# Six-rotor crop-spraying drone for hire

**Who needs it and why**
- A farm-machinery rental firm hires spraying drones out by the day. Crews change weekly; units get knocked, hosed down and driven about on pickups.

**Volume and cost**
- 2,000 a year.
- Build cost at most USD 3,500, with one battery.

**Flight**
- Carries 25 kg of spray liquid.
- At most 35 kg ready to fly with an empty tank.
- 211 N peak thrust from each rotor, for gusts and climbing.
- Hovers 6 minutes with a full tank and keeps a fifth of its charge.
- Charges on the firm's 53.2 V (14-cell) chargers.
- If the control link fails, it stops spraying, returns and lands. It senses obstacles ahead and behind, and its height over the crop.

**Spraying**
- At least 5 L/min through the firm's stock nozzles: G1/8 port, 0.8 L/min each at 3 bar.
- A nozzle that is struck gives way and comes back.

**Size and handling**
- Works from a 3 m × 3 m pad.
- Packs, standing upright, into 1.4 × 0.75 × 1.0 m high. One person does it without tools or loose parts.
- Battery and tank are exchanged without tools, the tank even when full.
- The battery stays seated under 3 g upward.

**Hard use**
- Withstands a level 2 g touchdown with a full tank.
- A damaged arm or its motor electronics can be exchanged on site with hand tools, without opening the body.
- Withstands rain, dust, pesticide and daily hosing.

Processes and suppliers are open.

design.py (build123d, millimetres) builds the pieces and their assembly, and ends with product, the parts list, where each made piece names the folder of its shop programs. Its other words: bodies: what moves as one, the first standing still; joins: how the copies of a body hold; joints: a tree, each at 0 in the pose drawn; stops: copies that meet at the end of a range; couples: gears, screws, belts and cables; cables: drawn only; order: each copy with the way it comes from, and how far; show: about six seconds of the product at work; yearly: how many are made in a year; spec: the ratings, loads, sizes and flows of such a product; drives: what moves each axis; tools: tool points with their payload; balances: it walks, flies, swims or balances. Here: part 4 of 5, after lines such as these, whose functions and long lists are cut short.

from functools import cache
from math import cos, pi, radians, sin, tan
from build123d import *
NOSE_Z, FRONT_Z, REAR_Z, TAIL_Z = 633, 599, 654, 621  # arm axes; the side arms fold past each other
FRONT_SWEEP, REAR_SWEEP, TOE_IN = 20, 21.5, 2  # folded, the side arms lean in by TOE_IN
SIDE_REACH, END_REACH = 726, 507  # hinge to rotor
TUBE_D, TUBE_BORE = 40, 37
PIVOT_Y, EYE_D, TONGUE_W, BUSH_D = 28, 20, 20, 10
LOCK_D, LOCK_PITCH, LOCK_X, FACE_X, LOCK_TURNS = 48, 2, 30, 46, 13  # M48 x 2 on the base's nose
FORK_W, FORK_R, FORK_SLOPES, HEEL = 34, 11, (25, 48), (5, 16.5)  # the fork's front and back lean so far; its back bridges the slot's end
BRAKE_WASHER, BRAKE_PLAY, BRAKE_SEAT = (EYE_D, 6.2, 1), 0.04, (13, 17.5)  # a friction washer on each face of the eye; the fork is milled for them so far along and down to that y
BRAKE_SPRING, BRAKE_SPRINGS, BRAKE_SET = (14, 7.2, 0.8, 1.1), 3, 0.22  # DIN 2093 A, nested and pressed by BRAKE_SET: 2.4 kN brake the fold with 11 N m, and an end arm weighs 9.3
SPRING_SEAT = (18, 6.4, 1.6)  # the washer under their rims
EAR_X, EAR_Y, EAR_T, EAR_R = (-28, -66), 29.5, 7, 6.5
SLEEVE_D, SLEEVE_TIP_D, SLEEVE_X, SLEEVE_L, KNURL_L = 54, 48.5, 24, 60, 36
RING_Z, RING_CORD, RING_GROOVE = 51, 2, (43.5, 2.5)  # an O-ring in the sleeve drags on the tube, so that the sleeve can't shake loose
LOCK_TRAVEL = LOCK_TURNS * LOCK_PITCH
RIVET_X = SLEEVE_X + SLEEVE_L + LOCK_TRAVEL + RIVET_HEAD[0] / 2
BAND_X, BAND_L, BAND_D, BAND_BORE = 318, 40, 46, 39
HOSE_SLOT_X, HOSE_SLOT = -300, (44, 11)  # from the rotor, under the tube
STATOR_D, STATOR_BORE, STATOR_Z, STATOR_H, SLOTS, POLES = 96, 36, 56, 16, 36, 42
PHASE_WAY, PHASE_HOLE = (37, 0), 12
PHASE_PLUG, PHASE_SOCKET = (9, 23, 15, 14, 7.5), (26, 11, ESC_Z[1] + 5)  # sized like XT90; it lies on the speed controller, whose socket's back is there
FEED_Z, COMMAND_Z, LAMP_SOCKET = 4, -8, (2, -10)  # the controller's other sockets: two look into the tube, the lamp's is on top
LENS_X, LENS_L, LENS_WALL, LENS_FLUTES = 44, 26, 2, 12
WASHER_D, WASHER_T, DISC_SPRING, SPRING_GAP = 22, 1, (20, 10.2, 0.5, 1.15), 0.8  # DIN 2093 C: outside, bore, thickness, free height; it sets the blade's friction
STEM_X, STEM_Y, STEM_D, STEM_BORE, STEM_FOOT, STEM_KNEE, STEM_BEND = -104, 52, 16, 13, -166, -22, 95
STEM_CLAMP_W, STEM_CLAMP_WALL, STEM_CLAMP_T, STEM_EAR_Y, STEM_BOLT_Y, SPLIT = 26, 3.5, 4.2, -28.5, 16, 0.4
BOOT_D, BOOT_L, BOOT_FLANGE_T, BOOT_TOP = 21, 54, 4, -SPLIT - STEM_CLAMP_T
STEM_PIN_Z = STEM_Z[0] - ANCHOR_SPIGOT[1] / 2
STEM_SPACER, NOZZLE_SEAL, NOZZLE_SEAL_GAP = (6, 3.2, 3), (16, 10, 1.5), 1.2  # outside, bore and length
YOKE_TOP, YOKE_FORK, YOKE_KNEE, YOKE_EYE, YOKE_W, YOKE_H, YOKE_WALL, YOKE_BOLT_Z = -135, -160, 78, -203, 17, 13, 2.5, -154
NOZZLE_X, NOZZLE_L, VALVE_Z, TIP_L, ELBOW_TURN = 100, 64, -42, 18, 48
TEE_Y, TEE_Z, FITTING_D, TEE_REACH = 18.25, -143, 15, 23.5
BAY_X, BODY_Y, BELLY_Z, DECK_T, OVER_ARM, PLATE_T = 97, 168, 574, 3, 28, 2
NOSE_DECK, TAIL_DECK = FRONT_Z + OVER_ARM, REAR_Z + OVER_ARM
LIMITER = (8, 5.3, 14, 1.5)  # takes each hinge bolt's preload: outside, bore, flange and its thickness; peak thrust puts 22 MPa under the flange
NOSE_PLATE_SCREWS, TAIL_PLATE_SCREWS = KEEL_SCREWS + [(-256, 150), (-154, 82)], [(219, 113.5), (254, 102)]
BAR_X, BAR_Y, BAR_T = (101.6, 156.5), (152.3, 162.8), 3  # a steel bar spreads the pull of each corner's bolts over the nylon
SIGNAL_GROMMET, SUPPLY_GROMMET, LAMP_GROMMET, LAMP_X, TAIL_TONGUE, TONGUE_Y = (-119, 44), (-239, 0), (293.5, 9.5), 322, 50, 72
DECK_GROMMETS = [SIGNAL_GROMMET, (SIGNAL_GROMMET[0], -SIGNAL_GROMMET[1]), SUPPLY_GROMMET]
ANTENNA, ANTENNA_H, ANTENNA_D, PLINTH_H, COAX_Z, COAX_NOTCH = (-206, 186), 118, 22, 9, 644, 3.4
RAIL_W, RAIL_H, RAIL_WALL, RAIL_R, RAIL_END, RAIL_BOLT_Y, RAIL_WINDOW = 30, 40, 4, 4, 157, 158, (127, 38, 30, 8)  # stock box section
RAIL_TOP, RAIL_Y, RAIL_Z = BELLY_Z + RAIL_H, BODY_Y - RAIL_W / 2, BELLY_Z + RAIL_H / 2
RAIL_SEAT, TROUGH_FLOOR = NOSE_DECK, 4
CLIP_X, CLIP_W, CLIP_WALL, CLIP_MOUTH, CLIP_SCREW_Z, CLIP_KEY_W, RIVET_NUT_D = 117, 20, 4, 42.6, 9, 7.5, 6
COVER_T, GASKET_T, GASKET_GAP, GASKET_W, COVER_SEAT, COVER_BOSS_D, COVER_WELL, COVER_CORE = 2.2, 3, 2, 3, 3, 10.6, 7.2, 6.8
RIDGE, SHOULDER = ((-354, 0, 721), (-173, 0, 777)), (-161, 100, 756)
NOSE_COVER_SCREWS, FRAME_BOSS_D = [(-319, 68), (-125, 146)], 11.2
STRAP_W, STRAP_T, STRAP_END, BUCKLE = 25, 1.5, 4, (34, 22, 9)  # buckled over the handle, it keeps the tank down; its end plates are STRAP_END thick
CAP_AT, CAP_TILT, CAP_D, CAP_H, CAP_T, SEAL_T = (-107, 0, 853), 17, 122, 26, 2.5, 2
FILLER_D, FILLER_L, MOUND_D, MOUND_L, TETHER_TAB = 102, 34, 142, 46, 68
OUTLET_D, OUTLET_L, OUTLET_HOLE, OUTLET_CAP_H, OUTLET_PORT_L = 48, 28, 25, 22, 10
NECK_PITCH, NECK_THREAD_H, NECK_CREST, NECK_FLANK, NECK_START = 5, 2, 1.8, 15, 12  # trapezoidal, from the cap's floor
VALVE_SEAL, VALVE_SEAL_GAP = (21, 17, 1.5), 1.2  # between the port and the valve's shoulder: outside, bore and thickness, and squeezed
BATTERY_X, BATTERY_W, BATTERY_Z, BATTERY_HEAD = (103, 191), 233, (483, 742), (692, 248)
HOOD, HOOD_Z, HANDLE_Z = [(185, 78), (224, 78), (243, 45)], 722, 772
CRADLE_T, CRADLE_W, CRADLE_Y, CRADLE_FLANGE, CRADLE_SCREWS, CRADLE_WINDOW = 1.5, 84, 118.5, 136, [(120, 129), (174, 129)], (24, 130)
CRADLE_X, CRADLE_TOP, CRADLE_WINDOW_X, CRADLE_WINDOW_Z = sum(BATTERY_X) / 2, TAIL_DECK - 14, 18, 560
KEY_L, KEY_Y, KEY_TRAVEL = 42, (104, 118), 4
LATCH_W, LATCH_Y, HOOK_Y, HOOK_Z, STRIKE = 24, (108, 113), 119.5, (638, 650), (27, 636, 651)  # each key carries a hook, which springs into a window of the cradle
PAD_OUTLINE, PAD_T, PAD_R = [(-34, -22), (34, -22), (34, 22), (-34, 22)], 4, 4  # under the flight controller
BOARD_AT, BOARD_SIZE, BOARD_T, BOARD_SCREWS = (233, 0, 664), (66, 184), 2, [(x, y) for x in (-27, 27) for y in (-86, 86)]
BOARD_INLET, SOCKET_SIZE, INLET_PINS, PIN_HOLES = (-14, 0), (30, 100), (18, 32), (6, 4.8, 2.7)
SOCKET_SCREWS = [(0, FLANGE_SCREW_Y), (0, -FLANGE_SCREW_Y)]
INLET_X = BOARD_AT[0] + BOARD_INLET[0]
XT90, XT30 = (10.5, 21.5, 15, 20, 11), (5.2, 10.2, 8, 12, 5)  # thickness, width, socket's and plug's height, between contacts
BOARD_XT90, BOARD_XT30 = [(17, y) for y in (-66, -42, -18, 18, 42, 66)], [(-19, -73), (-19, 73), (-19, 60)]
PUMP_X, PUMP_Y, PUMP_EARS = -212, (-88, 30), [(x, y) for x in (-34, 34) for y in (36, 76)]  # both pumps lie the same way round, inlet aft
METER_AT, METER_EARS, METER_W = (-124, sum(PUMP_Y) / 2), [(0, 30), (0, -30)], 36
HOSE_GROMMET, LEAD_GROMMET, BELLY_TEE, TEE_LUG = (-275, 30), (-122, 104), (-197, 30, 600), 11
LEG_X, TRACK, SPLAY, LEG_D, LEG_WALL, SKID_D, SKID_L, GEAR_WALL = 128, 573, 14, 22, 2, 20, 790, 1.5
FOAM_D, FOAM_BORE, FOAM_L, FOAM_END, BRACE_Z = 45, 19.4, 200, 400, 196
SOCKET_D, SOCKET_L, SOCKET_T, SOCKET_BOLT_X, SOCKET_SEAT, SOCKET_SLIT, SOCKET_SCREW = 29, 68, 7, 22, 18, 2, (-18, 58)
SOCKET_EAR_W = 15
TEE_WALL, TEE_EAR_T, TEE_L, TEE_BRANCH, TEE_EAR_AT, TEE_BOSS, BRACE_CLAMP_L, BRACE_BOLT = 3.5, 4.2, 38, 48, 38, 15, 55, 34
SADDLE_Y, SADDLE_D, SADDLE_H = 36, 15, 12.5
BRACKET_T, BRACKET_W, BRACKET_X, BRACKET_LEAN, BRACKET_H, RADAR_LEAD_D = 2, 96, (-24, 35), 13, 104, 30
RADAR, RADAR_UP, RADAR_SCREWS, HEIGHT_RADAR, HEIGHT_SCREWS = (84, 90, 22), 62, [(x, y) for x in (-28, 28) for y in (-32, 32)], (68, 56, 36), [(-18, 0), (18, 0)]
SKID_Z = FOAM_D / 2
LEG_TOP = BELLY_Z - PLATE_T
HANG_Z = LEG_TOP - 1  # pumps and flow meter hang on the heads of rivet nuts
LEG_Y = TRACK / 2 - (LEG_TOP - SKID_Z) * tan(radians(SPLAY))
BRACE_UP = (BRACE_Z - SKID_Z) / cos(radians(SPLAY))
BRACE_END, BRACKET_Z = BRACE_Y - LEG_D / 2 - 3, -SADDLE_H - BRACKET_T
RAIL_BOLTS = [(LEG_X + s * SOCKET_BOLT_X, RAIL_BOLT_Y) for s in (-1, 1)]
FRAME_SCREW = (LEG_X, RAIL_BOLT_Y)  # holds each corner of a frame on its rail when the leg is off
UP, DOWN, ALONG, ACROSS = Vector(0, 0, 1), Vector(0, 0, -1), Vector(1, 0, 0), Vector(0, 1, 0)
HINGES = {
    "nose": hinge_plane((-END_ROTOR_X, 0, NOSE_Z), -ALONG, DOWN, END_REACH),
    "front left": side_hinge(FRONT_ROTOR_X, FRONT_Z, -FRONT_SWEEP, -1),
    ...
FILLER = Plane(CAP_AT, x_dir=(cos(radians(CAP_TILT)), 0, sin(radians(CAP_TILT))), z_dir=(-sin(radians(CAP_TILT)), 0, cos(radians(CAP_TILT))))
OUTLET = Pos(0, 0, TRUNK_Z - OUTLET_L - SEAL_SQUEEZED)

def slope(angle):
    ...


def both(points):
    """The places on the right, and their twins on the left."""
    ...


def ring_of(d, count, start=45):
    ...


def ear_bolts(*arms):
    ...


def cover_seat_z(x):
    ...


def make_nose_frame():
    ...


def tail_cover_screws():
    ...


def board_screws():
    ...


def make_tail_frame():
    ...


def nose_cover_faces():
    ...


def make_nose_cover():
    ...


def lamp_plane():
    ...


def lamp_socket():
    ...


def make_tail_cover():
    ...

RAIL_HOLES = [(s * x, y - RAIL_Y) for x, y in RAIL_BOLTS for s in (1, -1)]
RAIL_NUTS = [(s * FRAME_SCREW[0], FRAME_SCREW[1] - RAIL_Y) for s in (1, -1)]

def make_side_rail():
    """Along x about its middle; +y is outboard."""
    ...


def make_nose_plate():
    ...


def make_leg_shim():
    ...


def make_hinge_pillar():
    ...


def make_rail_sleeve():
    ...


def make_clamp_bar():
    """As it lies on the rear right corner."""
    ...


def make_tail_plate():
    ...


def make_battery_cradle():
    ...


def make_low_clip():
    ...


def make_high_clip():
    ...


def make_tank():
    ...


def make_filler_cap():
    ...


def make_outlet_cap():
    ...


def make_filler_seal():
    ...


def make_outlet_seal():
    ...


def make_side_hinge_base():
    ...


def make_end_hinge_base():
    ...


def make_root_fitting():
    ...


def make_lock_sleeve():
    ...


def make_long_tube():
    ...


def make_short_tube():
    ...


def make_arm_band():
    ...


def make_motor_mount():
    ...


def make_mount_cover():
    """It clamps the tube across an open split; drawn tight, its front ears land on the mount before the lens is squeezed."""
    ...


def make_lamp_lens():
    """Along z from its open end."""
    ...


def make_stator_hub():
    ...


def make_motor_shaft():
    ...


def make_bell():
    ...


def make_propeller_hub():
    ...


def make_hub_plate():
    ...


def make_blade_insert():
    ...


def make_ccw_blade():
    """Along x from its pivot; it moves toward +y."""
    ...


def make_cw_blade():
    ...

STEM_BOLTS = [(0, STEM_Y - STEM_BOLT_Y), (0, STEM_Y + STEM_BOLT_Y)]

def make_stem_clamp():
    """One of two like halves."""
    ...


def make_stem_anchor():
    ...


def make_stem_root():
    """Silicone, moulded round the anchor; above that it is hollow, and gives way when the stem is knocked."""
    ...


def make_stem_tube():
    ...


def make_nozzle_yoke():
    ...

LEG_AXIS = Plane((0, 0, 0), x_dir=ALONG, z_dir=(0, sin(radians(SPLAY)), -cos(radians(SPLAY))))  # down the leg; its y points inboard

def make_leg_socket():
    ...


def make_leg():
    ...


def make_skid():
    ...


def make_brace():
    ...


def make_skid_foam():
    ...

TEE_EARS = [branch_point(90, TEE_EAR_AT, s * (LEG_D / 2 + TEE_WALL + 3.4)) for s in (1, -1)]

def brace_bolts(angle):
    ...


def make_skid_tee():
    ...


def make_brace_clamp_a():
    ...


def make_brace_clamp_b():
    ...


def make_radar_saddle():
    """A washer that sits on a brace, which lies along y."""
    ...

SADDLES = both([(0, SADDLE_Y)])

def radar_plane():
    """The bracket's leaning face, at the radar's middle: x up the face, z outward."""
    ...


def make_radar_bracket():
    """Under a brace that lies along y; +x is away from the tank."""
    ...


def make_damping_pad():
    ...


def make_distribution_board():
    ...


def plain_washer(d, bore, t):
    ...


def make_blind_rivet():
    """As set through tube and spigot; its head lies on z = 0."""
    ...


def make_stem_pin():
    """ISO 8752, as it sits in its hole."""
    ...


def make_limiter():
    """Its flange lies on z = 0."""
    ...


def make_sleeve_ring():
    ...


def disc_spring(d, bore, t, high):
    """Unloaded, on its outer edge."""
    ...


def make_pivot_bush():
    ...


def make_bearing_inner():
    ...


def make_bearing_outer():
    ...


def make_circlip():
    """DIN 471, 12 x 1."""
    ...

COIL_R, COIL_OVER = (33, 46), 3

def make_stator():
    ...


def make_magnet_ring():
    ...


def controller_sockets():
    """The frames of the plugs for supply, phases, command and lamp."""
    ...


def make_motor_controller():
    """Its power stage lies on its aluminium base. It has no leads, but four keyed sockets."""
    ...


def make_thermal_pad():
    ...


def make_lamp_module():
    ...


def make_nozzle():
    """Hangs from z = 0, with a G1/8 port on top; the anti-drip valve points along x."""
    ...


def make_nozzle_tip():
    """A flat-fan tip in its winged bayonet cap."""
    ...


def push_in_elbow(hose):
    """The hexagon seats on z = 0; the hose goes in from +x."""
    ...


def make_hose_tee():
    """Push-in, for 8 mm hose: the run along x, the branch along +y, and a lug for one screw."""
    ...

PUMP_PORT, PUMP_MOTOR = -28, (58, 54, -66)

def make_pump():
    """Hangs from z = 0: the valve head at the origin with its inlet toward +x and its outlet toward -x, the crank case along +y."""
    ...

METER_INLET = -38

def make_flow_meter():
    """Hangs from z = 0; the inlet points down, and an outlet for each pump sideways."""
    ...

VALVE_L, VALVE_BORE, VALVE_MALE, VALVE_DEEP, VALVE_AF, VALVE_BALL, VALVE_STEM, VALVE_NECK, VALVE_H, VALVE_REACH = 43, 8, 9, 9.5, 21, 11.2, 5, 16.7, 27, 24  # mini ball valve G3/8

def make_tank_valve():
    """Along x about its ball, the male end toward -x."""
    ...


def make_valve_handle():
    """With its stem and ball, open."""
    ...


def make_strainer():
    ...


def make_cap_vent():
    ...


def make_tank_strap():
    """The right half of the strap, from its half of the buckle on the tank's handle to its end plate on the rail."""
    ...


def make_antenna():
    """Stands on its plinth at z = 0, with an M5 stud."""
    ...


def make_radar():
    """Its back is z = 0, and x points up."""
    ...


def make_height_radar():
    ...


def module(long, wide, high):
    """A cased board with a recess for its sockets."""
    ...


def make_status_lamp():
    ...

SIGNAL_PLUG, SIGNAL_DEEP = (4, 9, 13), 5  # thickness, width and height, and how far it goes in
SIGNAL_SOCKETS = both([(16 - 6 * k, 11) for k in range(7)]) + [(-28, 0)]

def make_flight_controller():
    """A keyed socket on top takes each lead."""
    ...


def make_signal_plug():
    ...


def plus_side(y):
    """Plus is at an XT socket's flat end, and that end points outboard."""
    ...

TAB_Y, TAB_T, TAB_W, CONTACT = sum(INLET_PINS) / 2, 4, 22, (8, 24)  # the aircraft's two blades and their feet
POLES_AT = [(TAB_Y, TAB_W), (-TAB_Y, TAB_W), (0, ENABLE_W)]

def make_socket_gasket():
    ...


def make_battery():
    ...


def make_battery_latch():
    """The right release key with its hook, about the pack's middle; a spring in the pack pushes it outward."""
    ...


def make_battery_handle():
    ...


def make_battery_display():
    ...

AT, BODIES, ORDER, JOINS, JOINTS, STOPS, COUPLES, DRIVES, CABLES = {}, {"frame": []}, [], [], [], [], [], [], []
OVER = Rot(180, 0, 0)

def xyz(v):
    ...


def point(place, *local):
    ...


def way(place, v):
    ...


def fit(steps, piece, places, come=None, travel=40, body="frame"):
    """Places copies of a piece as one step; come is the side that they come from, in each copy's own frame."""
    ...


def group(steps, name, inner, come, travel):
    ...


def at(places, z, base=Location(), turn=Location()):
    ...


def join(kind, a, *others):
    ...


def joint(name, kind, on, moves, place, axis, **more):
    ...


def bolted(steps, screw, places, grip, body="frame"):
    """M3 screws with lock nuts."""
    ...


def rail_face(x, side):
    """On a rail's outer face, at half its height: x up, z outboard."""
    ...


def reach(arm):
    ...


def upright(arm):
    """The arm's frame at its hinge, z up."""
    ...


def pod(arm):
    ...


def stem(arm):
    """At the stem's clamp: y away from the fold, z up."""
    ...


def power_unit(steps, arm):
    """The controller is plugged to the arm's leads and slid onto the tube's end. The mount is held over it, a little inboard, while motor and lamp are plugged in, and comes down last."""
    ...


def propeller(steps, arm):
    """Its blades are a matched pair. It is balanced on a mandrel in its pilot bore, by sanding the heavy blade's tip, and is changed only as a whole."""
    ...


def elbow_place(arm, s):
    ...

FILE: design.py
def nozzle_stem(steps, arm, tube_name):
    clamp, still, hanging, parts = stem(arm), f"{arm} arm", f"{arm} stem", []
    s = clamp * Pos(0, STEM_Y, 0)
    anchor = fit(parts, "Stem anchor", s, body=hanging)
    root = fit(parts, "Stem root", s, UP, 30, still)
    fit(parts, "Stem tube", s, DOWN, 30, hanging)
    join("press", anchor, fit(parts, "Stem pin", s * Pos(0, 0, STEM_PIN_Z) * Rot(90, 0, 0), UP, 20, hanging))
    fit(parts, "Nozzle yoke", s, DOWN, 45, hanging)
    fit(parts, "Hose tee", s * Pos(0, TEE_Y, TEE_Z) * Rot(90, 0, 0), DOWN, 20, hanging)
    bolted(parts, "Cap screw M3x45", [s * Pos(0, TEE_Y + FITTING_D / 2, YOKE_BOLT_Z) * Rot(-90, 0, 0)], 2 * TEE_Y, hanging)
    for side in (1, -1):
        place = s * Pos(side * NOZZLE_X, 0, YOKE_EYE - 3 - NOZZLE_SEAL_GAP) * Rot(0, 0, 90 - side * 90)
        fit(parts, "Nozzle seal", place, DOWN, 30, hanging)
        fit(parts, "Nozzle", place, DOWN, 30, hanging)
        fit(parts, "Elbow 8", elbow_place(arm, side), UP, 20, hanging)
        parts[-2]["put"].append(fit(None, "Nozzle tip", place * Pos(0, 0, -NOZZLE_L), body=hanging))
    halves = [fit(steps, "Stem clamp", clamp * turn, UP, 30, still) for turn in (Location(), Rot(0, 180, 0))]
    bolted(steps, "Cap screw M3x14", [clamp * Pos(0, STEM_EAR_Y, -BOOT_TOP)], -2 * BOOT_TOP, still)
    group(steps, hanging, parts, DOWN, 30)
    under = BOOT_TOP - STEM_SPACER[2]
    fit(steps, "Stem spacer", at(STEM_BOLTS, BOOT_TOP, clamp, OVER), UP, 10, still)
    fit(steps, "Washer M3", at(STEM_BOLTS, under, clamp, OVER), UP, 10, still)
    bolted(steps, "Cap screw M3x20", at(STEM_BOLTS, under - 0.8, clamp, OVER), 0.8 - under - BOOT_TOP, still)
    join("overmould", root, anchor)
    join("clamp", tube_name, *halves)
    joint(hanging, "hinge", still, hanging, point(s, 0, 0, STEM_KNEE), way(s, ALONG), range=[0, STEM_BEND], flexes=root)  # the silicone bends every way


def fold_angle(arm):
    return 90 + {"front": FRONT_SWEEP + TOE_IN, "rear": REAR_SWEEP + TOE_IN}.get(arm.split()[0], 0)


def folding_arm(steps, arm):
    hinge, side, still, parts, eye, nut = HINGES[arm], " " in arm, f"{arm} arm", [], [], []
    h = hinge.location
    base = fit(parts, "Side hinge base" if side else "End hinge base", h)
    root = fit(eye, "Root fitting", h, body=still)
    join("press", root, fit(eye, "Pivot bush", h * Pos(0, PIVOT_Y, -TONGUE_W / 2), UP, 25, still))
    group(parts, f"{arm} root", eye, hinge.x_dir, 70)
    pivot = h * Pos(0, PIVOT_Y, 0) * Rot(180 * (hinge.z_dir.Z > 0.5), 0, 0)
    (_, _, t, free), seat = BRAKE_SPRING, FORK_W / 2 + 0.05
    fit(parts, "Brake washer", [h * Pos(0, PIVOT_Y, z) for z in (TONGUE_W / 2, -TONGUE_W / 2 - BRAKE_WASHER[2])], ACROSS, 30)
    fit(parts, "Washer M6", pivot * Pos(0, 0, seat), UP, 15)
    for k in range(BRAKE_SPRINGS):
        fit(parts, "Brake spring", pivot * Pos(0, 0, seat + SPRING_SEAT[2] + k * t), UP, 15)
    fit(parts, "Cap screw M6x45", pivot * Pos(0, 0, seat + SPRING_SEAT[2] + (BRAKE_SPRINGS - 1) * t + free - BRAKE_SET), UP, 55)  # its nut is drawn up until the unlocked arm holds 11 N m; the fork closes by BRAKE_PLAY only
    fit(parts, "Lock nut M6", pivot * Pos(0, 0, -FORK_W / 2 - 0.02) * OVER, UP, 20)
    tube_name = fit(parts, "Long arm tube" if side else "Short arm tube", upright(arm) if side else h, ALONG, 70, still)
    join("glue", root, tube_name)
    mouth = h * Pos(SLEEVE_X, 0, 0) * Rot(0, 90, 0)
    sleeve = fit(nut, "Lock sleeve", mouth, body=f"{arm} sleeve")
    join("snap", sleeve, ring := fit(nut, "Sleeve ring", mouth * Pos(0, 0, RING_Z), UP, 15, f"{arm} sleeve"))
    group(parts, f"{arm} sleeve", nut, hinge.x_dir, reach(arm))
    rivets = [fit(parts, "Blind rivet", h * turn * Pos(RIVET_X, 0, TUBE_D / 2), UP, 20, still) for turn in (Location(), OVER)]
    join("crimp", root, *rivets)
    if side:
        join("press", tube_name, band := fit(parts, "Arm band", h * Pos(BAND_X - BAND_L / 2, 0, 0) * Rot(0, 90, 0), UP, reach(arm) - BAND_X + 20, still))
    joint(f"{arm} fold", "hinge", "frame", still, pivot.position, hinge.z_dir, range=[0, fold_angle(arm)], after=unlocked(arm) | fold_first(arm), holds_by=[sleeve, base])
    joint(f"{arm} lock", "turn-slide", still, f"{arm} sleeve", hinge.origin, hinge.x_dir, range={"turn": [0, 360 * LOCK_TURNS], "slide": [0, LOCK_TRAVEL]}, holds_by=[ring, tube_name])
    COUPLES.append({"follows": f"{arm} lock.slide", "drive": f"{arm} lock.turn", "ratio": LOCK_PITCH / 360, "between": [sleeve, base]})  # it rides on the arm, and screws onto the base
    STOPS.append({"joint": f"{arm} fold", "at": 0, "between": [root, base]})
    STOPS.append({"joint": f"{arm} lock.slide", "at": 0, "between": [sleeve, root]})
    STOPS.append({"joint": f"{arm} lock.slide", "at": LOCK_TRAVEL, "between": [sleeve, rivets[0]]})
    if not side:
        STOPS.append({"joint": f"{arm} fold", "at": fold_angle(arm), "between": [root, base]})
    join("clamp", tube_name, *power_unit(parts, arm))
    if side:
        nozzle_stem(parts, arm, tube_name)
        STOPS.append({"joint": f"{arm} fold", "at": fold_angle(arm), "between": [band, CLIPS[arm]]})
    group(steps, still, parts, DOWN, 140)
    seats, ears = at(ear_bolts(arm), hinge.origin.Z + OVER_ARM), at(ear_bolts(arm), hinge.origin.Z - EAR_T / 2, turn=OVER)
    screw, under = ("Button screw M5x45", "Hinge pillar") if arm.startswith("front") else ("Button screw M5x40", "Lock nut M5")
    fit(steps, "Limiter", seats, UP, 90)
    fit(steps, screw, [seat * Pos(0, 0, LIMITER[3]) for seat in seats], UP, 110)
    fit(steps, under, ears, UP, 40)


def unlocked(*arms):
    return {f"{arm} lock.turn": 360 * LOCK_TURNS for arm in arms}


def tucked(arm):
    return {f"{arm} blade {k}": 90 for k in (1, 2)}


def fold_first(arm):
    """A rear arm folds with its blades together, while its stem bends over the front arm; then the front arm follows."""
    if " " not in arm:
        return {}
    end, side = arm.split()
    rear = f"rear {side}"
    if end == "rear":
        return tucked(arm) | {f"{arm} stem": STEM_BEND}
    return tucked(arm) | tucked(rear) | unlocked(rear) | {f"{rear} fold": fold_angle(rear)}


def inserts(steps, frame, m, places):
    for down in (True, False):
        if some := [p for p in places if (way(p, UP).Z < 0) == down]:
            join("press", frame, *fit(steps, f"Insert M{m}", some, UP, 90))  # they are melted in


def leg_place(x, side):
    """On the skid's axis under a leg: z up the leg, x along the skid."""
    return Pos(x, side * TRACK / 2, SKID_Z) * Rot(side * SPLAY, 0, 0)


def bracket_place(x):
    return Pos(x, 0, BRACE_Z) * Rot(0, 0, 180 * (x < 0))


def landing_gear(steps):
    for x in (-LEG_X, LEG_X):
        trestle, radar, b = [], [], bracket_place(x)
        fit(trestle, "Brace", Pos(x, 0, BRACE_Z) * Rot(90, 0, 0))
        for side in (-1, 1):
            leg = fit(trestle, "Leg", leg_place(x, side), ALONG, 40)
            inward = Plane(point(leg_place(x, side), 0, 0, BRACE_UP), x_dir=way(leg_place(x, side), DOWN), z_dir=ALONG * -side).location
            fit(trestle, "Brace clamp B", inward, UP, 30)
            fit(trestle, "Brace clamp A", inward * Rot(0, 180, 0), UP, 30)
            bolted(trestle, "Cap screw M3x35", at(brace_bolts(90 + SPLAY), TEE_BOSS, inward), 2 * TEE_BOSS)
            top = Pos(x, side * LEG_Y, LEG_TOP) * Rot(0, 0, 180 * (side < 0))
            socket = fit(trestle, "Leg socket", top, -LEG_AXIS.z_dir, 70)
            ear = LEG_AXIS.from_local_coords((SOCKET_EAR_W / 2 + 0.04, -SOCKET_SCREW[0], SOCKET_SCREW[1]))
            fit(trestle, "Cap screw M4x16", top * Pos(ear) * Rot(0, 90, 0), UP, 25)
            join("clamp", leg, socket)
        fit(radar, "Radar bracket", b)
        fit(radar, "Obstacle radar", b * radar_plane().location, UP, 20)
        fit(radar, "Button screw M3x8", at(RADAR_SCREWS, -BRACKET_T, b * radar_plane().location, OVER), UP, 12)
        if x < 0:
            fit(radar, "Height radar", b * Pos(0, 0, BRACKET_Z), DOWN, 20)
            fit(radar, "Button screw M3x8", at(HEIGHT_SCREWS, BRACKET_Z + BRACKET_T, b), UP, 12)
        for turn in (Location(), OVER):
            fit(trestle, "Radar saddle", at(SADDLES, 0, b, turn), UP, 22)
        group(trestle, f"{'front' if x < 0 else 'rear'} radar", radar, way(b, (1, 0, -0.4)).normalized(), 100)
        bolted(trestle, "Cap screw M3x35", at(SADDLES, BRACKET_Z, b, OVER), SADDLE_H - BRACKET_Z)
        if x > 0:
            fit(steps, "Leg shim", [Pos(x, side * RAIL_BOLT_Y, LEG_TOP) * Rot(0, 0, 180 * (side < 0)) for side in (-1, 1)], DOWN, 20)
        group(steps, f"{'front' if x < 0 else 'rear'} legs", trestle, DOWN, 60)
        bolts = [(px * x / LEG_X, y) for px, y in both(RAIL_BOLTS)]
        fit(steps, "Cap screw M5x65", at(bolts, RAIL_SEAT + BAR_T), UP, 130)
    for side in (-1, 1):
        skid = fit(steps, "Skid", leg_place(0, side) * Rot(0, 0, 90) * Rot(-90, 0, 0), way(Rot(90, 0, 0) * Rot(0, 0, -90), DOWN), 30)
        for k, x in enumerate((-LEG_X, LEG_X)):
            tee = leg_place(x, side) * Rot(90, 0, 0) * Rot(0, 180 * (side > 0), 0)
            halves = [fit(steps, "Skid tee", tee * turn, UP, 30) for turn in (Location(), Rot(0, 180, 0))]
            bolted(steps, "Cap screw M3x14", at(TEE_EARS, SPLIT + TEE_EAR_T, tee), 2 * (SPLIT + TEE_EAR_T))
            bolted(steps, "Cap screw M3x35", [tee * Pos(0, 0, TEE_BOSS)], 2 * TEE_BOSS)
            join("clamp", f"Leg-{2 * k + 1 + (side > 0)}", *halves)
            join("press", skid, fit(steps, "Skid foam", leg_place((FOAM_END - FOAM_L) * x / LEG_X, side) * Rot(0, 90 * x / LEG_X, 0), UP, FOAM_L + 10))


def bolt_frame(steps, end):
    """Screws the nose (end = -1) or the tail (1) to both rails."""
    for side in (-1, 1):
        corner = Rot(0, 0, 180 * (end < 0)) * (Pos(0, 0, BAR_T) * OVER if side != end else Location())
        fit(steps, "Clamp bar", Pos(0, 0, RAIL_SEAT) * corner, way(corner, UP), 70)
    fit(steps, "Cap screw M4x30", at(both([(end * FRAME_SCREW[0], FRAME_SCREW[1])]), RAIL_SEAT + BAR_T), UP, 100)


def power_outlets(places):
    return [BOARD * Pos(x, y, 0) * Rot(0, 0, 90 + 90 * plus_side(y)) for x, y in places]


def compass_place():
    """Under the nose cover's roof, 140 and more from the motors' leads."""
    (x, y), (on, normal) = COMPASS_AT, nose_cover_faces()[0]
    z = on.Z - (normal.X * (x - on.X) + normal.Y * (y - on.Y)) / normal.Z
    return Plane(Vector(x, y, z) - normal * COVER_T, x_dir=Vector(RIDGE[1]) - Vector(RIDGE[0]), z_dir=-normal).location


CLIPS = {}
FLIGHT_CONTROLLER, POWER_MODULE, RECEIVER, POSITION_UNIT = (74, 46, 18), (54, 40, 15), (46, 30, 12), (56, 38, 16)
CONTROLLER_AT, POWER_AT, RECEIVER_AT, POSITION_AT = (-146, 0, NOSE_DECK + PAD_T), (-228, 72, NOSE_DECK), (-228, -72, NOSE_DECK), (-288, 0, NOSE_Z + OVER_ARM)
COMPASS, COMPASS_AT = (30, 24, 8), (-205, 30)
BOARD = Pos(BOARD_AT) * Pos(0, 0, -BOARD_T)
VALVE_SHOULDER = OUTLET * Pos(0, 0, -OUTLET_PORT_L - VALVE_SEAL_GAP)
VALVE = VALVE_SHOULDER * Plane((0, 0, VALVE_MALE - VALVE_L / 2), x_dir=DOWN, z_dir=-ACROSS).location
OUTLET_ELBOW = VALVE_SHOULDER * Pos(0, 0, VALVE_MALE - VALVE_L) * Rot(0, 0, 150) * OVER

def aircraft():
    steps, tail, board, belly, hood, hump, tank, lid, drain = [], [], [], [], [], [], [], [], []
    nose = fit(steps, "Nose frame", Location())
    inserts(steps, nose, 3, [Pos(x, y, cover_seat_z(x)) for x, y in both(NOSE_COVER_SCREWS)])
    inserts(steps, nose, 4, at(both(NOSE_PLATE_SCREWS), BELLY_Z, turn=OVER))
    inserts(steps, nose, 5, at(both([ANTENNA]), NOSE_DECK + PLINTH_H))
    join("snap", nose, *fit(steps, "Deck grommet", at(DECK_GROMMETS, NOSE_DECK), UP, 20))
    for side, name in ((-1, "left"), (1, "right")):
        parts, place = [], Pos(0, side * RAIL_Y, RAIL_Z) * Rot(0, 0, 180 * (side < 0))
        rail = fit(parts, "Side rail", place)
        fit(parts, "Rail sleeve", at(RAIL_HOLES, RAIL_WALL - RAIL_H / 2, place), UP, 60)
        join("crimp", rail, *fit(parts, "Rail nut", at(RAIL_NUTS, RAIL_H / 2, place), UP, 20))
        join("crimp", rail, fit(parts, "Rail nut", rail_face(0, side), UP, 20))  # for the tank's strap
        for x, piece, arm in ((CLIP_X, "Low arm clip", "front"), (-CLIP_X, "High arm clip", "rear")):
            face = rail_face(x, side)
            screws = [(CLIP_SCREW_Z, 0), (-CLIP_SCREW_Z, 0)]
            join("crimp", rail, *fit(parts, "Rail nut", at(screws, 0, face), UP, 20))
            CLIPS[f"{arm} {name}"] = fit(parts, piece, Plane(face.position, x_dir=ACROSS * side, z_dir=ALONG * side).location, ALONG, 20)
            fit(parts, "Cap screw M4x16", at(screws, 1 + CLIP_WALL, face), UP, 120)
        group(steps, f"{name} rail", parts, DOWN, 130)
    bolt_frame(steps, -1)

    frame = fit(tail, "Tail frame", Location())
    inserts(tail, frame, 3, at(tail_cover_screws(), TAIL_DECK) + at(board_screws(), BOARD_AT[2], turn=OVER))
    inserts(tail, frame, 4, at(both(CRADLE_SCREWS), CRADLE_TOP) + at(both(TAIL_PLATE_SCREWS), BELLY_Z, turn=OVER))
    join("snap", frame, fit(tail, "Deck grommet", Pos(*LAMP_GROMMET, TAIL_DECK), UP, 20))
    laminate = fit(board, "Distribution board", BOARD)
    fit(board, "Battery socket", BOARD * Pos(*BOARD_INLET, BOARD_T), UP, 20)
    contacts = fit(None, "Battery contact", at(both([(BOARD_INLET[0], TAB_Y)]), BOARD_T, BOARD))
    board[-1]["put"] += [*contacts, fit(None, "Enable blade", BOARD * Pos(*BOARD_INLET, BOARD_T))]
    join("solder", laminate, *contacts)
    sockets = fit(board, "XT90 socket", power_outlets(BOARD_XT90), DOWN, 20) + fit(board, "XT30 socket", power_outlets(BOARD_XT30), DOWN, 20)
    join("solder", laminate, *sockets)
    fit(board, "Socket gasket", Pos(INLET_X, 0, TAIL_DECK - DECK_T - GASKET_GAP), UP, 50)
    group(tail, "board", board, DOWN, 160)
    fit(tail, "Button screw M4x10", at(SOCKET_SCREWS, TAIL_DECK, Pos(INLET_X, 0, 0)), UP, 60)
    fit(tail, "Button screw M3x8", at(BOARD_SCREWS, 0, BOARD, OVER), UP, 100)
    group(steps, "tail", tail, UP, 120)
    bolt_frame(steps, 1)
    for arm in HINGES:
        folding_arm(steps, arm)
    plugs = fit(steps, "XT90 plug", power_outlets(BOARD_XT90), DOWN, 90) + fit(steps, "XT30 plug", power_outlets(BOARD_XT30), DOWN, 90)
    JOINS.extend([a, b, "press"] for a, b in zip(sockets, plugs))

    plate = fit(belly, "Nose belly plate", Pos(0, 0, LEG_TOP))
    join("snap", plate, *fit(belly, "Plate grommet", at(both([HOSE_GROMMET, LEAD_GROMMET]), BELLY_Z), UP, 20))
    for side in (-1, 1):
        tee = Pos(BELLY_TEE[0], side * BELLY_TEE[1], BELLY_TEE[2]) * Rot(0, 0, 180 * (side < 0))
        inserts(steps, nose, 3, [tee * Pos(0, -TEE_LUG, FITTING_D / 2) * OVER])
        fit(steps, "Hose tee", tee, DOWN, 40)
        fit(steps, "Cap screw M3x20", tee * Pos(0, -TEE_LUG, -FITTING_D / 2) * OVER, UP, 45)
    hung = [*(("Pump", Pos(PUMP_X, y, HANG_Z), PUMP_EARS) for y in PUMP_Y), ("Flow meter", Pos(*METER_AT, HANG_Z), METER_EARS)]
    join("crimp", plate, *fit(belly, "Rivet nut", [p for _, place, ears in hung for p in at(ears, 1, place, OVER)], UP, 20))
    group(steps, "belly", belly, DOWN, 60)
    fit(steps, "Button screw M5x10", at(ear_bolts("front left", "front right"), LEG_TOP, turn=OVER), UP, 15)
    fit(steps, "Tail belly plate", Pos(0, 0, LEG_TOP), DOWN, 60)
    fit(steps, "Button screw M4x10", at(both(NOSE_PLATE_SCREWS + TAIL_PLATE_SCREWS), LEG_TOP, turn=OVER), UP, 20)
    for piece, place, ears in hung:
        fit(steps, piece, place, DOWN, 20)
        fit(steps, "Cap screw M4x20", at(ears, -8, place, OVER), UP, 25)
    landing_gear(steps)

    foam = fit(steps, "Damping pad", Pos(CONTROLLER_AT) * Pos(0, 0, -PAD_T), UP, 100)
    join("glue", foam, nose, controller := fit(steps, "Flight controller", Pos(CONTROLLER_AT), UP, 100))
    join("press", controller, *fit(steps, "Signal plug", at(SIGNAL_SOCKETS, FLIGHT_CONTROLLER[2] - SIGNAL_DEEP, Pos(CONTROLLER_AT)), UP, 90))
    for piece, place in (("Power module", POWER_AT), ("Radio receiver", RECEIVER_AT), ("Positioning receiver", POSITION_AT)):
        join("glue", nose, fit(steps, piece, Pos(place), UP, 100))
    fit(steps, "Antenna", at(both([ANTENNA]), NOSE_DECK + PLINTH_H), UP, 30)
    fit(steps, "Battery cradle", Location(), UP, 230)
    fit(steps, "Button screw M4x10", at(both(CRADLE_SCREWS), CRADLE_TOP + CRADLE_T), UP, 30)
    join("glue", nose, fit(steps, "Nose gasket", Location(), UP, 100))
    join("glue", fit(hood, "Nose cover", Location()), fit(hood, "Compass", compass_place(), UP, 20))
    group(steps, "nose cover", hood, UP, 120)
    fit(steps, "Button screw M3x8", [Pos(x, y, cover_seat_z(x) + COVER_SEAT) for x, y in both(NOSE_COVER_SCREWS)], UP, 60)
    join("glue", fit(hump, "Tail cover", Location()), lamp := fit(hump, "Status lamp", lamp_plane().location, UP, 20))
    join("press", lamp, fit(hump, "Signal plug", lamp_socket().location, UP, 15))
    group(steps, "tail cover", hump, UP, 60)
    fit(steps, "Button screw M3x8", at(tail_cover_screws(), TAIL_DECK + COVER_SEAT), UP, 60)

    vessel = fit(tank, "Tank", Location())
    bottom = fit(drain, "Outlet cap", OUTLET, body="drain")
    join("press", fit(drain, "Outlet seal", OUTLET, UP, 30, "drain"), bottom, fit(drain, "Strainer", OUTLET, UP, 30, "drain"))
    fit(drain, "Valve seal", VALVE_SHOULDER, DOWN, 20, "drain")
    valve = fit(drain, "Tank valve", VALVE, ALONG, 20, "drain")
    drain[-1]["put"].append(tap := fit(None, "Valve handle", VALVE, body="tap"))
    joint("tank valve", "hinge", "drain", "tap", VALVE.position, way(VALVE, DOWN), range=[0, 90], holds_by=[tap, valve])  # shut, the hose comes off its elbow and the tank lifts out full
    fit(drain, "Elbow 12", OUTLET_ELBOW, UP, 20, "drain")
    cap = fit(lid, "Filler cap", FILLER.location, body="lid")
    join("press", cap, fit(lid, "Filler seal", FILLER.location * Pos(0, 0, -CAP_T - SEAL_T), DOWN, 40, "lid"))
    join("snap", cap, fit(lid, "Cap vent", FILLER.location, UP, 20, "lid"))
    for name, body, parts, place, off, travel in (("outlet cap", "drain", drain, OUTLET.position, DOWN, 50), ("filler cap", "lid", lid, CAP_AT, FILLER.z_dir, 30)):
        group(tank, body, parts, off, travel)
        tank[-1] |= {"lead": NECK_PITCH, "at": xyz(place)}
        joint(name, "screw", "frame", body, place, off, range=[0, 360 * travel / NECK_PITCH], pitch=NECK_PITCH, comes_out=True)
    group(steps, "tank", tank, UP, 690)
    join("rests", vessel, "Side rail-1", "Side rail-2")  # the rails and both frames guide it, and its weight and the strap keep it down
    straps = []
    for side in (1, -1):
        straps.append(fit(steps, "Tank strap", Rot(0, 0, 90 - 90 * side), ACROSS, 60))
        fit(steps, "Cap screw M4x16", rail_face(0, side) * Pos(0, 0, 1 + STRAP_END), UP, 40)
    join("snap", *straps)  # unbuckled, the halves hang from the rails, clear of the handle and the grips

    pack = fit(steps, "Battery", Location(), UP, 300, "battery")
    handle, display = fit(None, "Battery handle", Location(), body="battery"), fit(None, "Battery display", Pos(118, 0, BATTERY_Z[1] + 5), body="battery")
    latches = {f"{name} latch": fit(None, "Battery latch", Pos(CRADLE_X, 0, 0) * Rot(0, 0, 90 - 90 * side), body=f"{name} latch") for name, side in (("left", -1), ("right", 1))}
    forks = [fit(None, "Pack contact" if y else "Enable contact", Pos(INLET_X, y, HOOD_Z), body="battery") for y, _ in POLES_AT]
    steps[-1]["put"] += [handle, display, *forks, *latches.values()]
    steps[-1]["aside"] = {latch: [0, -side * KEY_TRAVEL, 0] for side, latch in zip((-1, 1), latches.values())}
    for side, (name, latch) in zip((-1, 1), latches.items()):
        joint(name, "slide", "battery", name, (CRADLE_X, side * LATCH_Y[1], HOOK_Z[1]), ACROSS * -side, range=[0, KEY_TRAVEL])
        STOPS.extend({"joint": name, "at": end, "between": [latch, pack]} for end in (0, KEY_TRAVEL))
    join("glue", pack, handle, display)  # they come fixed to the pack by its maker
    joint("battery", "slide", "frame", "battery", (CRADLE_X, 0, BATTERY_Z[0]), UP, range=[0, 280], comes_out=True,
          after=dict.fromkeys(latches, KEY_TRAVEL), holds_by=[latches["left latch"], "Battery cradle-1"])
    STOPS.append({"joint": "battery", "at": 0, "between": ["Battery-1", "Battery cradle-1"]})
    for arm in HINGES:
        propeller(steps, arm)
    ORDER.extend(steps)


aircraft()


# ---- Leads and hoses
# Each motor's pair is twisted. Braided sleeves guard them at the rails, hinges and hose slots, and silicone closes the deck's grommets round them; all left out

POWER, PHASE, TWIN, SIGNAL, HOSE, FEED = 5, 4, 4, 2.5, 8, 12  # diameters
RED, BLACK, SHEATH, TUBING = "red rubber", "black rubber", "grey rubber", "clear"
BEND = 4.2  # radius, in diameters
PLUGS = dict(zip(("rear left", "front left", "nose", "tail", "front right", "rear right"), BOARD_XT90))
PAIR_Z, LEAD_Z, HOSE_Z = (591.5, 585.5), 597.5, 604.2  # rows in the rails
PAIR_LANES = {"nose": (229, 145, -131), "front": (238, 151, -138)}  # x in the tail, y in the rail, x in the nose
LEAD_LANES, HOSE_LANE = (143.8, 147), 147  # y in the rail
TO_TAIL = [(202, LEAD_LANES[0], LEAD_Z), (202, 98, LEAD_Z), (264, 76, LEAD_Z)]
PHASE_LOOP = (-15.8, -21)  # over the speed controller: where the shortest phase turns back, and where all three run inboard
SLACK_X, SLACK_STEP, SLACK_R, SLACK_TURNS = 138, 22, 16, 3  # a loose coil in each tube pays out 70 when the arm folds


def cable(d, finish, *stretches, bend=BEND):
    """Lays a cable through corners, each stretch (body, corner, ...); the corners are rounded."""
    bodies, corners = zip(*[(body, Vector(p)) for body, *points in stretches for p in points])
    legs = [b - a for a, b in zip(corners, corners[1:])]
    ways = [leg.normalized() for leg in legs]
    wanted = [0, *(bend * d * slope(a.get_angle(b) / 2) for a, b in zip(ways, ways[1:])), 0]
    share = [min(1, (leg.length - 0.5) / max(a + b, 0.1)) for leg, a, b in zip(legs, wanted, wanted[1:])]
    through = [(bodies[0], corners[0], ways[0])]
    for k in range(1, len(legs)):
        back = max(wanted[k] * min(share[k - 1], share[k]), 0.25)
        through += [(bodies[k], corners[k] - ways[k - 1] * back, ways[k - 1]), (bodies[k], corners[k] + ways[k] * back, ways[k])]
    through.append((bodies[-1], corners[-1], ways[-1]))
    CABLES.append({"d": d, "finish": finish, "through": [[body, xyz(p), xyz(v)] for body, p, v in through]})


def on_side(side, *points):
    return [(x, side * y, z) for x, y, z in points]


def side_of(arm):
    return 1 if arm.endswith("right") or arm == "tail" else -1


def lane(arm, x, aft, up):
    """A point in an arm's bore: x from the hinge, aft of its axis (to the right in the end arms), and up."""
    across = way(upright(arm), ACROSS)
    return point(upright(arm), x, aft if (across.X if " " in arm else across.Y) > 0 else -aft, up)


def slack(arm, aft, up):
    """From its lane in the root fitting a lead winds round the tube's bore, a corner to each quarter turn."""
    start = Vector(aft, up).normalized() * SLACK_R
    corners = [start.rotate(Axis.Z, -90 * k) for k in range(1, 4 * SLACK_TURNS)]
    return [lane(arm, SLACK_X - SLACK_STEP, aft, up), *(lane(arm, SLACK_X + SLACK_STEP * k, c.X, c.Y) for k, c in enumerate(corners, 1))]


def from_plug(side, k):
    """Up from the kth plug on that side of the flight controller."""
    top = point(Pos(CONTROLLER_AT), *SIGNAL_SOCKETS[2 * k + (side < 0)], FLIGHT_CONTROLLER[2] - SIGNAL_DEEP + SIGNAL_PLUG[2])
    return [top, top + UP * 13]


def from_controller(side, k, dx, dy, low):
    """From that plug over to the grommet, and down through the deck to low."""
    x, y = SIGNAL_GROMMET[0] + dx, SIGNAL_GROMMET[1] + dy
    return from_plug(side, k) + on_side(side, (x, y, 664), (x, y, low))


def along_rail(side, k):
    """The kth signal lead from the flight controller into the front end of a rail."""
    start = from_controller(side, k, 3 - 3.2 * k, 3.4, LEAD_Z)
    return start + on_side(side, (start[-1][0], LEAD_LANES[k], LEAD_Z))


def motor_pair(arm, k):
    """The way of a motor's plus (k = 0) or minus lead, from its plug into the hinge base."""
    side, end = side_of(arm), arm.split()[0]
    x, y, z, up = BOARD_AT[0] + PLUGS[arm][0], abs(PLUGS[arm][1]) + XT90[4] * (0.5 - k), PAIR_Z[k], 3 - 6 * k
    start = (x, side * y, BOARD_AT[2] - BOARD_T - sum(XT90[2:4]))
    if end == "rear":
        return [start, (x, side * y, 607.5 - 6 * k), lane(arm, -69 + 7 * k, 5, 607.5 - 6 * k - REAR_Z), lane(arm, -69 + 7 * k, 5, up)], (5, up)
    if end == "tail":
        return [start, (x, y, 600), lane(arm, -62, up * 1.5, -19), lane(arm, -30, up, 6)], (up, 6)
    back, rail, front = PAIR_LANES[end]
    route = [start, *on_side(side, (x, y, z), (back, y + 36, z), (back, rail, z), (front, rail, z))]
    if end == "front":
        return route + [(front, side * 98, z), lane(arm, -118, 5, up - 5), lane(arm, -50, 5, up)], (5, up)
    return route + [(front, -up, z), (-200, -up, z - 3), lane(arm, -62, -up, -48), lane(arm, -62, -up, 6)], (-up, 6)


def motor_signal(arm):
    side, end = side_of(arm), arm.split()[0]
    if end == "rear":
        return along_rail(side, 1) + [(190, side * LEAD_LANES[1], LEAD_Z), lane(arm, -84, 0, -25), lane(arm, -84, 0, 10), lane(arm, -40, -5, 8)], (-5, 8)
    if end == "front":
        return from_controller(side, 2, -2.6, -4, 610) + on_side(side, (-152, 46, 610), (-162, 66, 602.5), (-182, 84, 602.5)) + [lane(arm, -85, 0, 10), lane(arm, -40, -5, 8)], (-5, 8)
    if end == "tail":
        return along_rail(-1, 0) + on_side(-1, *TO_TAIL, (264, 8, LEAD_Z)) + [lane(arm, -62, -9, -19), lane(arm, -30, -6, -5)], (-6, -5)
    return from_controller(-1, 5, 1, -4.4, 606.5) + [(-150, -8, 602.5), lane(arm, -68, -8, 602.5 - NOSE_Z), lane(arm, -40, -6, -5)], (-6, -5)


def wire_arm(arm):
    """The arm's leads have a plug at each end, so they stay in the frame when a controller or an arm is changed. The loops in the pod let the mount stand 70 higher, and 55 inboard."""
    still, p = f"{arm} arm", pod(arm)
    feed, phases, command, lamp = (p * on.location for on in controller_sockets())
    run_in = [(3.5, 0, 140)] * (" " in arm) + [(0, XT90[4] / 2, 30), (0, XT90[4] / 2, 0)]  # up, across and back from the plug; in the long arms one lead passes over the other
    plugs = [[point(feed, -s * up, s * across, -sum(XT90[2:4]) - back) for up, across, back in run_in] for s in (-1, 1)]
    plugs.append([point(command, 0, 0, SIGNAL_PLUG[2] + back) for back in (run_in[0][2], 0)])
    for (d, finish, (route, at_hinge)), plug in zip(((POWER, RED, motor_pair(arm, 0)), (POWER, BLACK, motor_pair(arm, 1)), (SIGNAL, SHEATH, motor_signal(arm))), plugs):
        cable(d, finish, ("frame", *route), (still, *slack(arm, *at_hinge), *plug))
    for k, ((dx, y), colour) in enumerate(zip(ring_of(4.7, 3, 0), (RED, BLACK, "yellow rubber"))):
        x, z, turn = PHASE_WAY[0] + dx, PHASE_SOCKET[2] + k * (PHASE + 0.2), PHASE_LOOP[0] - k * (PHASE + 0.6)
        pole = point(phases, 0, (1 - k) * PHASE_PLUG[4], -sum(PHASE_PLUG[2:4]))
        loop = [point(p, *c) for c in ((x, y, STATOR_Z - COIL_OVER), (x, y, z), (PHASE_SOCKET[0] - 3, PHASE_LOOP[1], z), (turn, PHASE_LOOP[1], z))]
        cable(PHASE, colour, (still, *loop, pole + way(p, ALONG) * (turn - PHASE_SOCKET[0] + sum(PHASE_PLUG[2:4])), pole), bend=3.05)
    top = point(lamp, 0, 0, SIGNAL_PLUG[2])
    cable(2, SHEATH, (still, *(point(p, *c) for c in ((LENS_X - 1, 12, 4), (LENS_X - 1, 18, 38), (-20, 18, 38), (-20, LAMP_SOCKET[1], 38), (*LAMP_SOCKET, 38))), top))


def plumb_arm(arm):
    side, (x, y, z), slot, s = side_of(arm), BELLY_TEE, SIDE_REACH + HOSE_SLOT_X, stem(arm) * Pos(0, STEM_Y, 0)
    if arm.startswith("front"):
        route = [(x, side * (y + 7), z), (x, side * (y + 36), z), lane(arm, -100, -4, -4)]
    else:
        route = on_side(side, (x + 7, y, z), (-140, y, z), (-140, HOSE_LANE, HOSE_Z), (183, HOSE_LANE, HOSE_Z)) + [lane(arm, -84, -2.5, -1), lane(arm, -20, -4, -4)]
    cable(HOSE, TUBING, ("frame", *route), (f"{arm} arm", *slack(arm, -4, -4), lane(arm, slot - 16, 0, -8), lane(arm, slot + 50, 0, -58)),
          (f"{arm} stem", point(s, 0, TEE_Y, TEE_Z + 70), point(s, 0, TEE_Y, TEE_Z + 7)))
    for end in (1, -1):
        elbow = elbow_place(arm, end)
        cable(HOSE, TUBING, (f"{arm} stem", point(s, end * 7, TEE_Y, TEE_Z), point(s, end * 48, TEE_Y, TEE_Z), point(elbow, 54, 0, 15), point(elbow, 5, 0, 15)))


def wire_body():
    (gx, gy), port, low = LEAD_GROMMET, HANG_Z + PUMP_PORT, BOARD_AT[2] - BOARD_T - sum(XT30[2:4])
    plugs = [(BOARD_AT[0] + x, y) for x, y in BOARD_XT30]
    (mx, my), case, top = METER_AT, PUMP_X + 26, POSITION_AT[2] + 8
    for side, (x, y), head in zip((-1, 1), plugs, PUMP_Y):
        cable(TWIN, BLACK, ("frame", (x, y, low), (x, y, 589), *on_side(side, (208, 102, 590), (208, 151, LEAD_Z), (gx - 1.5, 151, LEAD_Z), (gx - 1.5, gy + 3, LEAD_Z), (gx - 1.5, gy + 3, 552), (-152, gy + 3, 552)),
                            (-156, head + 58, 552), (case, head + 58, 552)))
        cable(SIGNAL, SHEATH, ("frame", *from_controller(side, 3, -4, 0, 591), *on_side(side, (gx - 1.5, gy - 2.5, 591), (gx - 1.5, gy - 2.5, 558), (-158, gy - 2.5, 558)), (-162, head + 50, 558), (case, head + 50, 558)))
        cable(HOSE, TUBING, ("frame", (mx, my + side * 10, port), (mx, head, port), (PUMP_X + 20, head, port)))
        swing = [] if head == HOSE_GROMMET[1] else [(HOSE_GROMMET[0] - 5, head, port)]
        cable(HOSE, TUBING, ("frame", (PUMP_X - 20, head, port), *swing, *on_side(side, (*HOSE_GROMMET, port), (*HOSE_GROMMET, BELLY_TEE[2]), (BELLY_TEE[0] - 7, *BELLY_TEE[1:]))))
        cable(3, BLACK, ("frame", *on_side(side, (ANTENNA[0], ANTENNA[1] - ANTENNA_D / 2 + 1, COAX_Z), (ANTENNA[0], 112, COAX_Z), (POSITION_AT[0], 88, top), (POSITION_AT[0], POSITION_UNIT[1] / 2 - 0.4, top))))
    for side, (x, y, z), size in ((1, POWER_AT, POWER_MODULE), (-1, RECEIVER_AT, RECEIVER)):
        cable(3, SHEATH, ("frame", (x + 8, y - side * (size[1] / 2 - 0.4), z + 8), (x + 8, side * 16, z + 10), (-190, side * 14, 670), *from_plug(side, 6)[::-1]))
    cable(3, SHEATH, ("frame", (POSITION_AT[0] + POSITION_UNIT[0] / 2 - 0.4, -10, top), (-225, -10, top), (-180, 6, 680), *from_plug(1, 5)[::-1]))
    compass = compass_place()
    cable(SIGNAL, SHEATH, ("frame", point(compass, 0.4 - COMPASS[0] / 2, 0, 4), point(compass, -45, 0, 8), (-250, -30, 700), (-200, -30, 690), *from_plug(1, 7)[::-1]))  # slack, so that the cover lifts off
    x, y = plugs[2]
    cable(TWIN, BLACK, ("frame", (x, y, low), (x, y, 582), (208, 102, 583), (208, 145, 586), (-131, 145, 586), (-131, 9.5, 586), (SUPPLY_GROMMET[0], 9.5, 586), (SUPPLY_GROMMET[0], -3, 668),
                        (SUPPLY_GROMMET[0], POWER_AT[1], 668), (SUPPLY_GROMMET[0], POWER_AT[1], NOSE_DECK + POWER_MODULE[2] - 0.8)))
    plug = [lamp_socket().from_local_coords((0, 0, SIGNAL_PLUG[2] + k)) for k in (16, 0)]
    cable(SIGNAL, SHEATH, ("frame", *along_rail(1, 0), *TO_TAIL, (264, 40, LEAD_Z), (*LAMP_GROMMET, 592), (*LAMP_GROMMET, 710), (264, 28, 710), (264, -26, 696), (288, -18, 688), *plug))  # slack, so that the cover lifts off

    def under_belly(side):
        return from_controller(side, 4, -0.4, 0, 591) + on_side(side, (gx + 2.6, gy - 2, 591), (gx + 2.6, gy - 2, 540))

    def radar_back(x, across, up=0):
        back = bracket_place(x) * radar_plane().location
        return [point(back, up, across, -18), point(back, up, across, 0)]

    cable(SIGNAL, SHEATH, ("frame", *under_belly(1), (mx + 9, 70, 540), (mx + 9, 40, 554), (mx + 9, my + METER_W / 2, 554)))
    down_leg = [point(leg_place(-LEG_X, -1), 0, LEG_D / 2 + beside, up) for beside, up in ((2, 470), (2, BRACE_UP + 45))]
    cable(SIGNAL, BLACK, ("frame", *under_belly(-1), *down_leg, (-LEG_X, -170, BRACE_Z + 12), (-LEG_X, -70, BRACE_Z + 12), *radar_back(-LEG_X, 8)))
    cable(SIGNAL, BLACK, ("frame", *radar_back(-LEG_X, -8)[::-1], (-100, -2, 226), (-102, -62, 214), (-102, -62, 186), (102, -62, 186), (102, -62, 226), *radar_back(LEG_X, -8)))
    cable(SIGNAL, BLACK, ("frame", *radar_back(-LEG_X, 0, 8)[::-1], (-112, -30, 240), (-112, -54, 232), (-112, -54, 166), (-112, -HEIGHT_RADAR[1] / 2, 166)))
    rise = point(OUTLET_ELBOW, 121, 0, 18)
    cable(FEED, TUBING, ("drain", point(OUTLET_ELBOW, 7, 0, 18)), ("frame", rise, (rise.X, rise.Y, 330), (mx, my, 440), (mx, my, HANG_Z + METER_INLET)))
    filler = FILLER.location
    cable(4, BLACK, ("lid", point(filler, -TETHER_TAB, 0, 3.5), point(filler, -92, 0, 3.5)), ("frame", point(filler, -92, 0, -32), point(filler, -FILLER_D / 2, 0, -32)))


wire_body()
for arm in HINGES:
    wire_arm(arm)
    if " " in arm:
        plumb_arm(arm)

if __name__ == "__main__":
    assembly = Compound(children=[
        *[place * make_nose_frame() for place in AT["Nose frame"]],  # Nose frame
        *[place * make_tail_frame() for place in AT["Tail frame"]],  # Tail frame
        *[place * make_nose_cover() for place in AT["Nose cover"]],  # Nose cover
        *[place * make_tail_cover() for place in AT["Tail cover"]],  # Tail cover
        *[place * make_side_rail() for place in AT["Side rail"]],  # Side rail
        *[place * make_nose_plate() for place in AT["Nose belly plate"]],  # Nose belly plate
        *[place * make_tail_plate() for place in AT["Tail belly plate"]],  # Tail belly plate
        *[place * make_battery_cradle() for place in AT["Battery cradle"]],  # Battery cradle
        *[place * make_low_clip() for place in AT["Low arm clip"]],  # Low arm clip
        *[place * make_high_clip() for place in AT["High arm clip"]],  # High arm clip
        *[place * make_tank() for place in AT["Tank"]],  # Tank
        *[place * make_filler_cap() for place in AT["Filler cap"]],  # Filler cap
        *[place * make_outlet_cap() for place in AT["Outlet cap"]],  # Outlet cap
        *[place * make_filler_seal() for place in AT["Filler seal"]],  # Filler seal
        *[place * make_outlet_seal() for place in AT["Outlet seal"]],  # Outlet seal
        *[place * make_side_hinge_base() for place in AT["Side hinge base"]],  # Side hinge base
        *[place * make_end_hinge_base() for place in AT["End hinge base"]],  # End hinge base
        *[place * make_root_fitting() for place in AT["Root fitting"]],  # Root fitting
        *[place * make_lock_sleeve() for place in AT["Lock sleeve"]],  # Lock sleeve
        *[place * make_arm_band() for place in AT["Arm band"]],  # Arm band
        *[place * make_motor_mount() for place in AT["Motor mount"]],  # Motor mount
        *[place * make_mount_cover() for place in AT["Mount cover"]],  # Mount cover
        *[place * make_lamp_lens() for place in AT["Lamp lens"]],  # Lamp lens
        *[place * make_stator_hub() for place in AT["Stator hub"]],  # Stator hub
        *[place * make_motor_shaft() for place in AT["Motor shaft"]],  # Motor shaft
        *[place * make_bell() for place in AT["Bell"]],  # Bell
        *[place * make_propeller_hub() for place in AT["Propeller hub"]],  # Propeller hub
        *[place * make_hub_plate() for place in AT["Hub plate"]],  # Hub plate
        *[place * make_ccw_blade() for place in AT["CCW blade"]],  # CCW blade
        *[place * make_cw_blade() for place in AT["CW blade"]],  # CW blade
        *[place * make_stem_clamp() for place in AT["Stem clamp"]],  # Stem clamp
        *[place * make_stem_root() for place in AT["Stem root"]],  # Stem root
        *[place * make_stem_anchor() for place in AT["Stem anchor"]],  # Stem anchor
        *[place * make_stem_tube() for place in AT["Stem tube"]],  # Stem tube
        *[place * make_nozzle_yoke() for place in AT["Nozzle yoke"]],  # Nozzle yoke
        *[place * make_leg_socket() for place in AT["Leg socket"]],  # Leg socket
        *[place * make_leg() for place in AT["Leg"]],  # Leg
        *[place * make_skid() for place in AT["Skid"]],  # Skid
        *[place * make_brace() for place in AT["Brace"]],  # Brace
        *[place * make_skid_foam() for place in AT["Skid foam"]],  # Skid foam
        *[place * make_skid_tee() for place in AT["Skid tee"]],  # Skid tee
        *[place * make_brace_clamp_a() for place in AT["Brace clamp A"]],  # Brace clamp A
        *[place * make_brace_clamp_b() for place in AT["Brace clamp B"]],  # Brace clamp B
        *[place * make_radar_saddle() for place in AT["Radar saddle"]],  # Radar saddle
        *[place * make_radar_bracket() for place in AT["Radar bracket"]],  # Radar bracket
        *[place * make_damping_pad() for place in AT["Damping pad"]],  # Damping pad
        *[place * make_distribution_board() for place in AT["Distribution board"]],  # Distribution board
        *[place * make_leg_shim() for place in AT["Leg shim"]],  # Leg shim
        *[place * make_hinge_pillar() for place in AT["Hinge pillar"]],  # Hinge pillar
        *[place * make_rail_sleeve() for place in AT["Rail sleeve"]],  # Rail sleeve
        *[place * make_clamp_bar() for place in AT["Clamp bar"]],  # Clamp bar
        *[place * make_blade_insert() for place in AT["Blade insert"]],  # Blade insert
        *[place * make_socket_gasket() for place in AT["Socket gasket"]],  # Socket gasket
        *[place * make_long_tube() for place in AT["Long arm tube"]],  # Long arm tube
        *[place * make_short_tube() for place in AT["Short arm tube"]],  # Short arm tube
        *[place * make_pivot_bush() for place in AT["Pivot bush"]],  # Pivot bush
        *[place * make_blind_rivet() for place in AT["Blind rivet"]],  # Blind rivet
        *[place * plain_washer(*BRAKE_WASHER) for place in AT["Brake washer"]],  # Brake washer
        *[place * disc_spring(*BRAKE_SPRING) for place in AT["Brake spring"]],  # Brake spring
        *[place * make_stem_pin() for place in AT["Stem pin"]],  # Stem pin
        *[place * make_limiter() for place in AT["Limiter"]],  # Limiter
        *[place * make_sleeve_ring() for place in AT["Sleeve ring"]],  # Sleeve ring
        *[place * make_stator() for place in AT["Stator"]],  # Stator
        *[place * make_magnet_ring() for place in AT["Magnet ring"]],  # Magnet ring
        *[place * make_bearing_inner() for place in AT["Bearing inner ring"]],  # Bearing inner ring
        *[place * make_bearing_outer() for place in AT["Bearing outer ring"]],  # Bearing outer ring
        *[place * make_circlip() for place in AT["Circlip"]],  # Circlip
        *[place * make_motor_controller() for place in AT["Motor controller"]],  # Motor controller
        *[place * make_thermal_pad() for place in AT["Thermal pad"]],  # Thermal pad
        *[place * make_lamp_module() for place in AT["Lamp module"]],  # Lamp module

        *[place * plain_washer(WASHER_D, DISC_SPRING[1], WASHER_T) for place in AT["Blade washer"]],  # Blade washer
        *[place * disc_spring(*DISC_SPRING) for place in AT["Disc spring"]],  # Disc spring
        *[place * make_nozzle() for place in AT["Nozzle"]],  # Nozzle
        *[place * make_nozzle_tip() for place in AT["Nozzle tip"]],  # Nozzle tip
        *[place * push_in_elbow(8) for place in AT["Elbow 8"]],  # Elbow 8
        *[place * push_in_elbow(12) for place in AT["Elbow 12"]],  # Elbow 12
        *[place * make_hose_tee() for place in AT["Hose tee"]],  # Hose tee
        *[place * make_pump() for place in AT["Pump"]],  # Pump
        *[place * make_flow_meter() for place in AT["Flow meter"]],  # Flow meter
        *[place * make_tank_valve() for place in AT["Tank valve"]],  # Tank valve
        *[place * make_valve_handle() for place in AT["Valve handle"]],  # Valve handle
        *[place * make_strainer() for place in AT["Strainer"]],  # Strainer
        *[place * make_cap_vent() for place in AT["Cap vent"]],  # Cap vent
        *[place * make_tank_strap() for place in AT["Tank strap"]],  # Tank strap
        *[place * make_antenna() for place in AT["Antenna"]],  # Antenna
        *[place * make_radar() for place in AT["Obstacle radar"]],  # Obstacle radar
        *[place * make_height_radar() for place in AT["Height radar"]],  # Height radar
        *[place * make_flight_controller() for place in AT["Flight controller"]],  # Flight controller
        *[place * make_signal_plug() for place in AT["Signal plug"]],  # Signal plug
        *[place * module(*COMPASS) for place in AT["Compass"]],  # Compass
        *[place * module(*POWER_MODULE) for place in AT["Power module"]],  # Power module
        *[place * module(*RECEIVER) for place in AT["Radio receiver"]],  # Radio receiver
        *[place * module(*POSITION_UNIT) for place in AT["Positioning receiver"]],  # Positioning receiver
        *[place * make_status_lamp() for place in AT["Status lamp"]],  # Status lamp
        *[place * make_battery() for place in AT["Battery"]],  # Battery
        *[place * make_battery_handle() for place in AT["Battery handle"]],  # Battery handle
        *[place * make_battery_latch() for place in AT["Battery latch"]],  # Battery latch
        *[place * make_battery_display() for place in AT["Battery display"]],  # Battery display
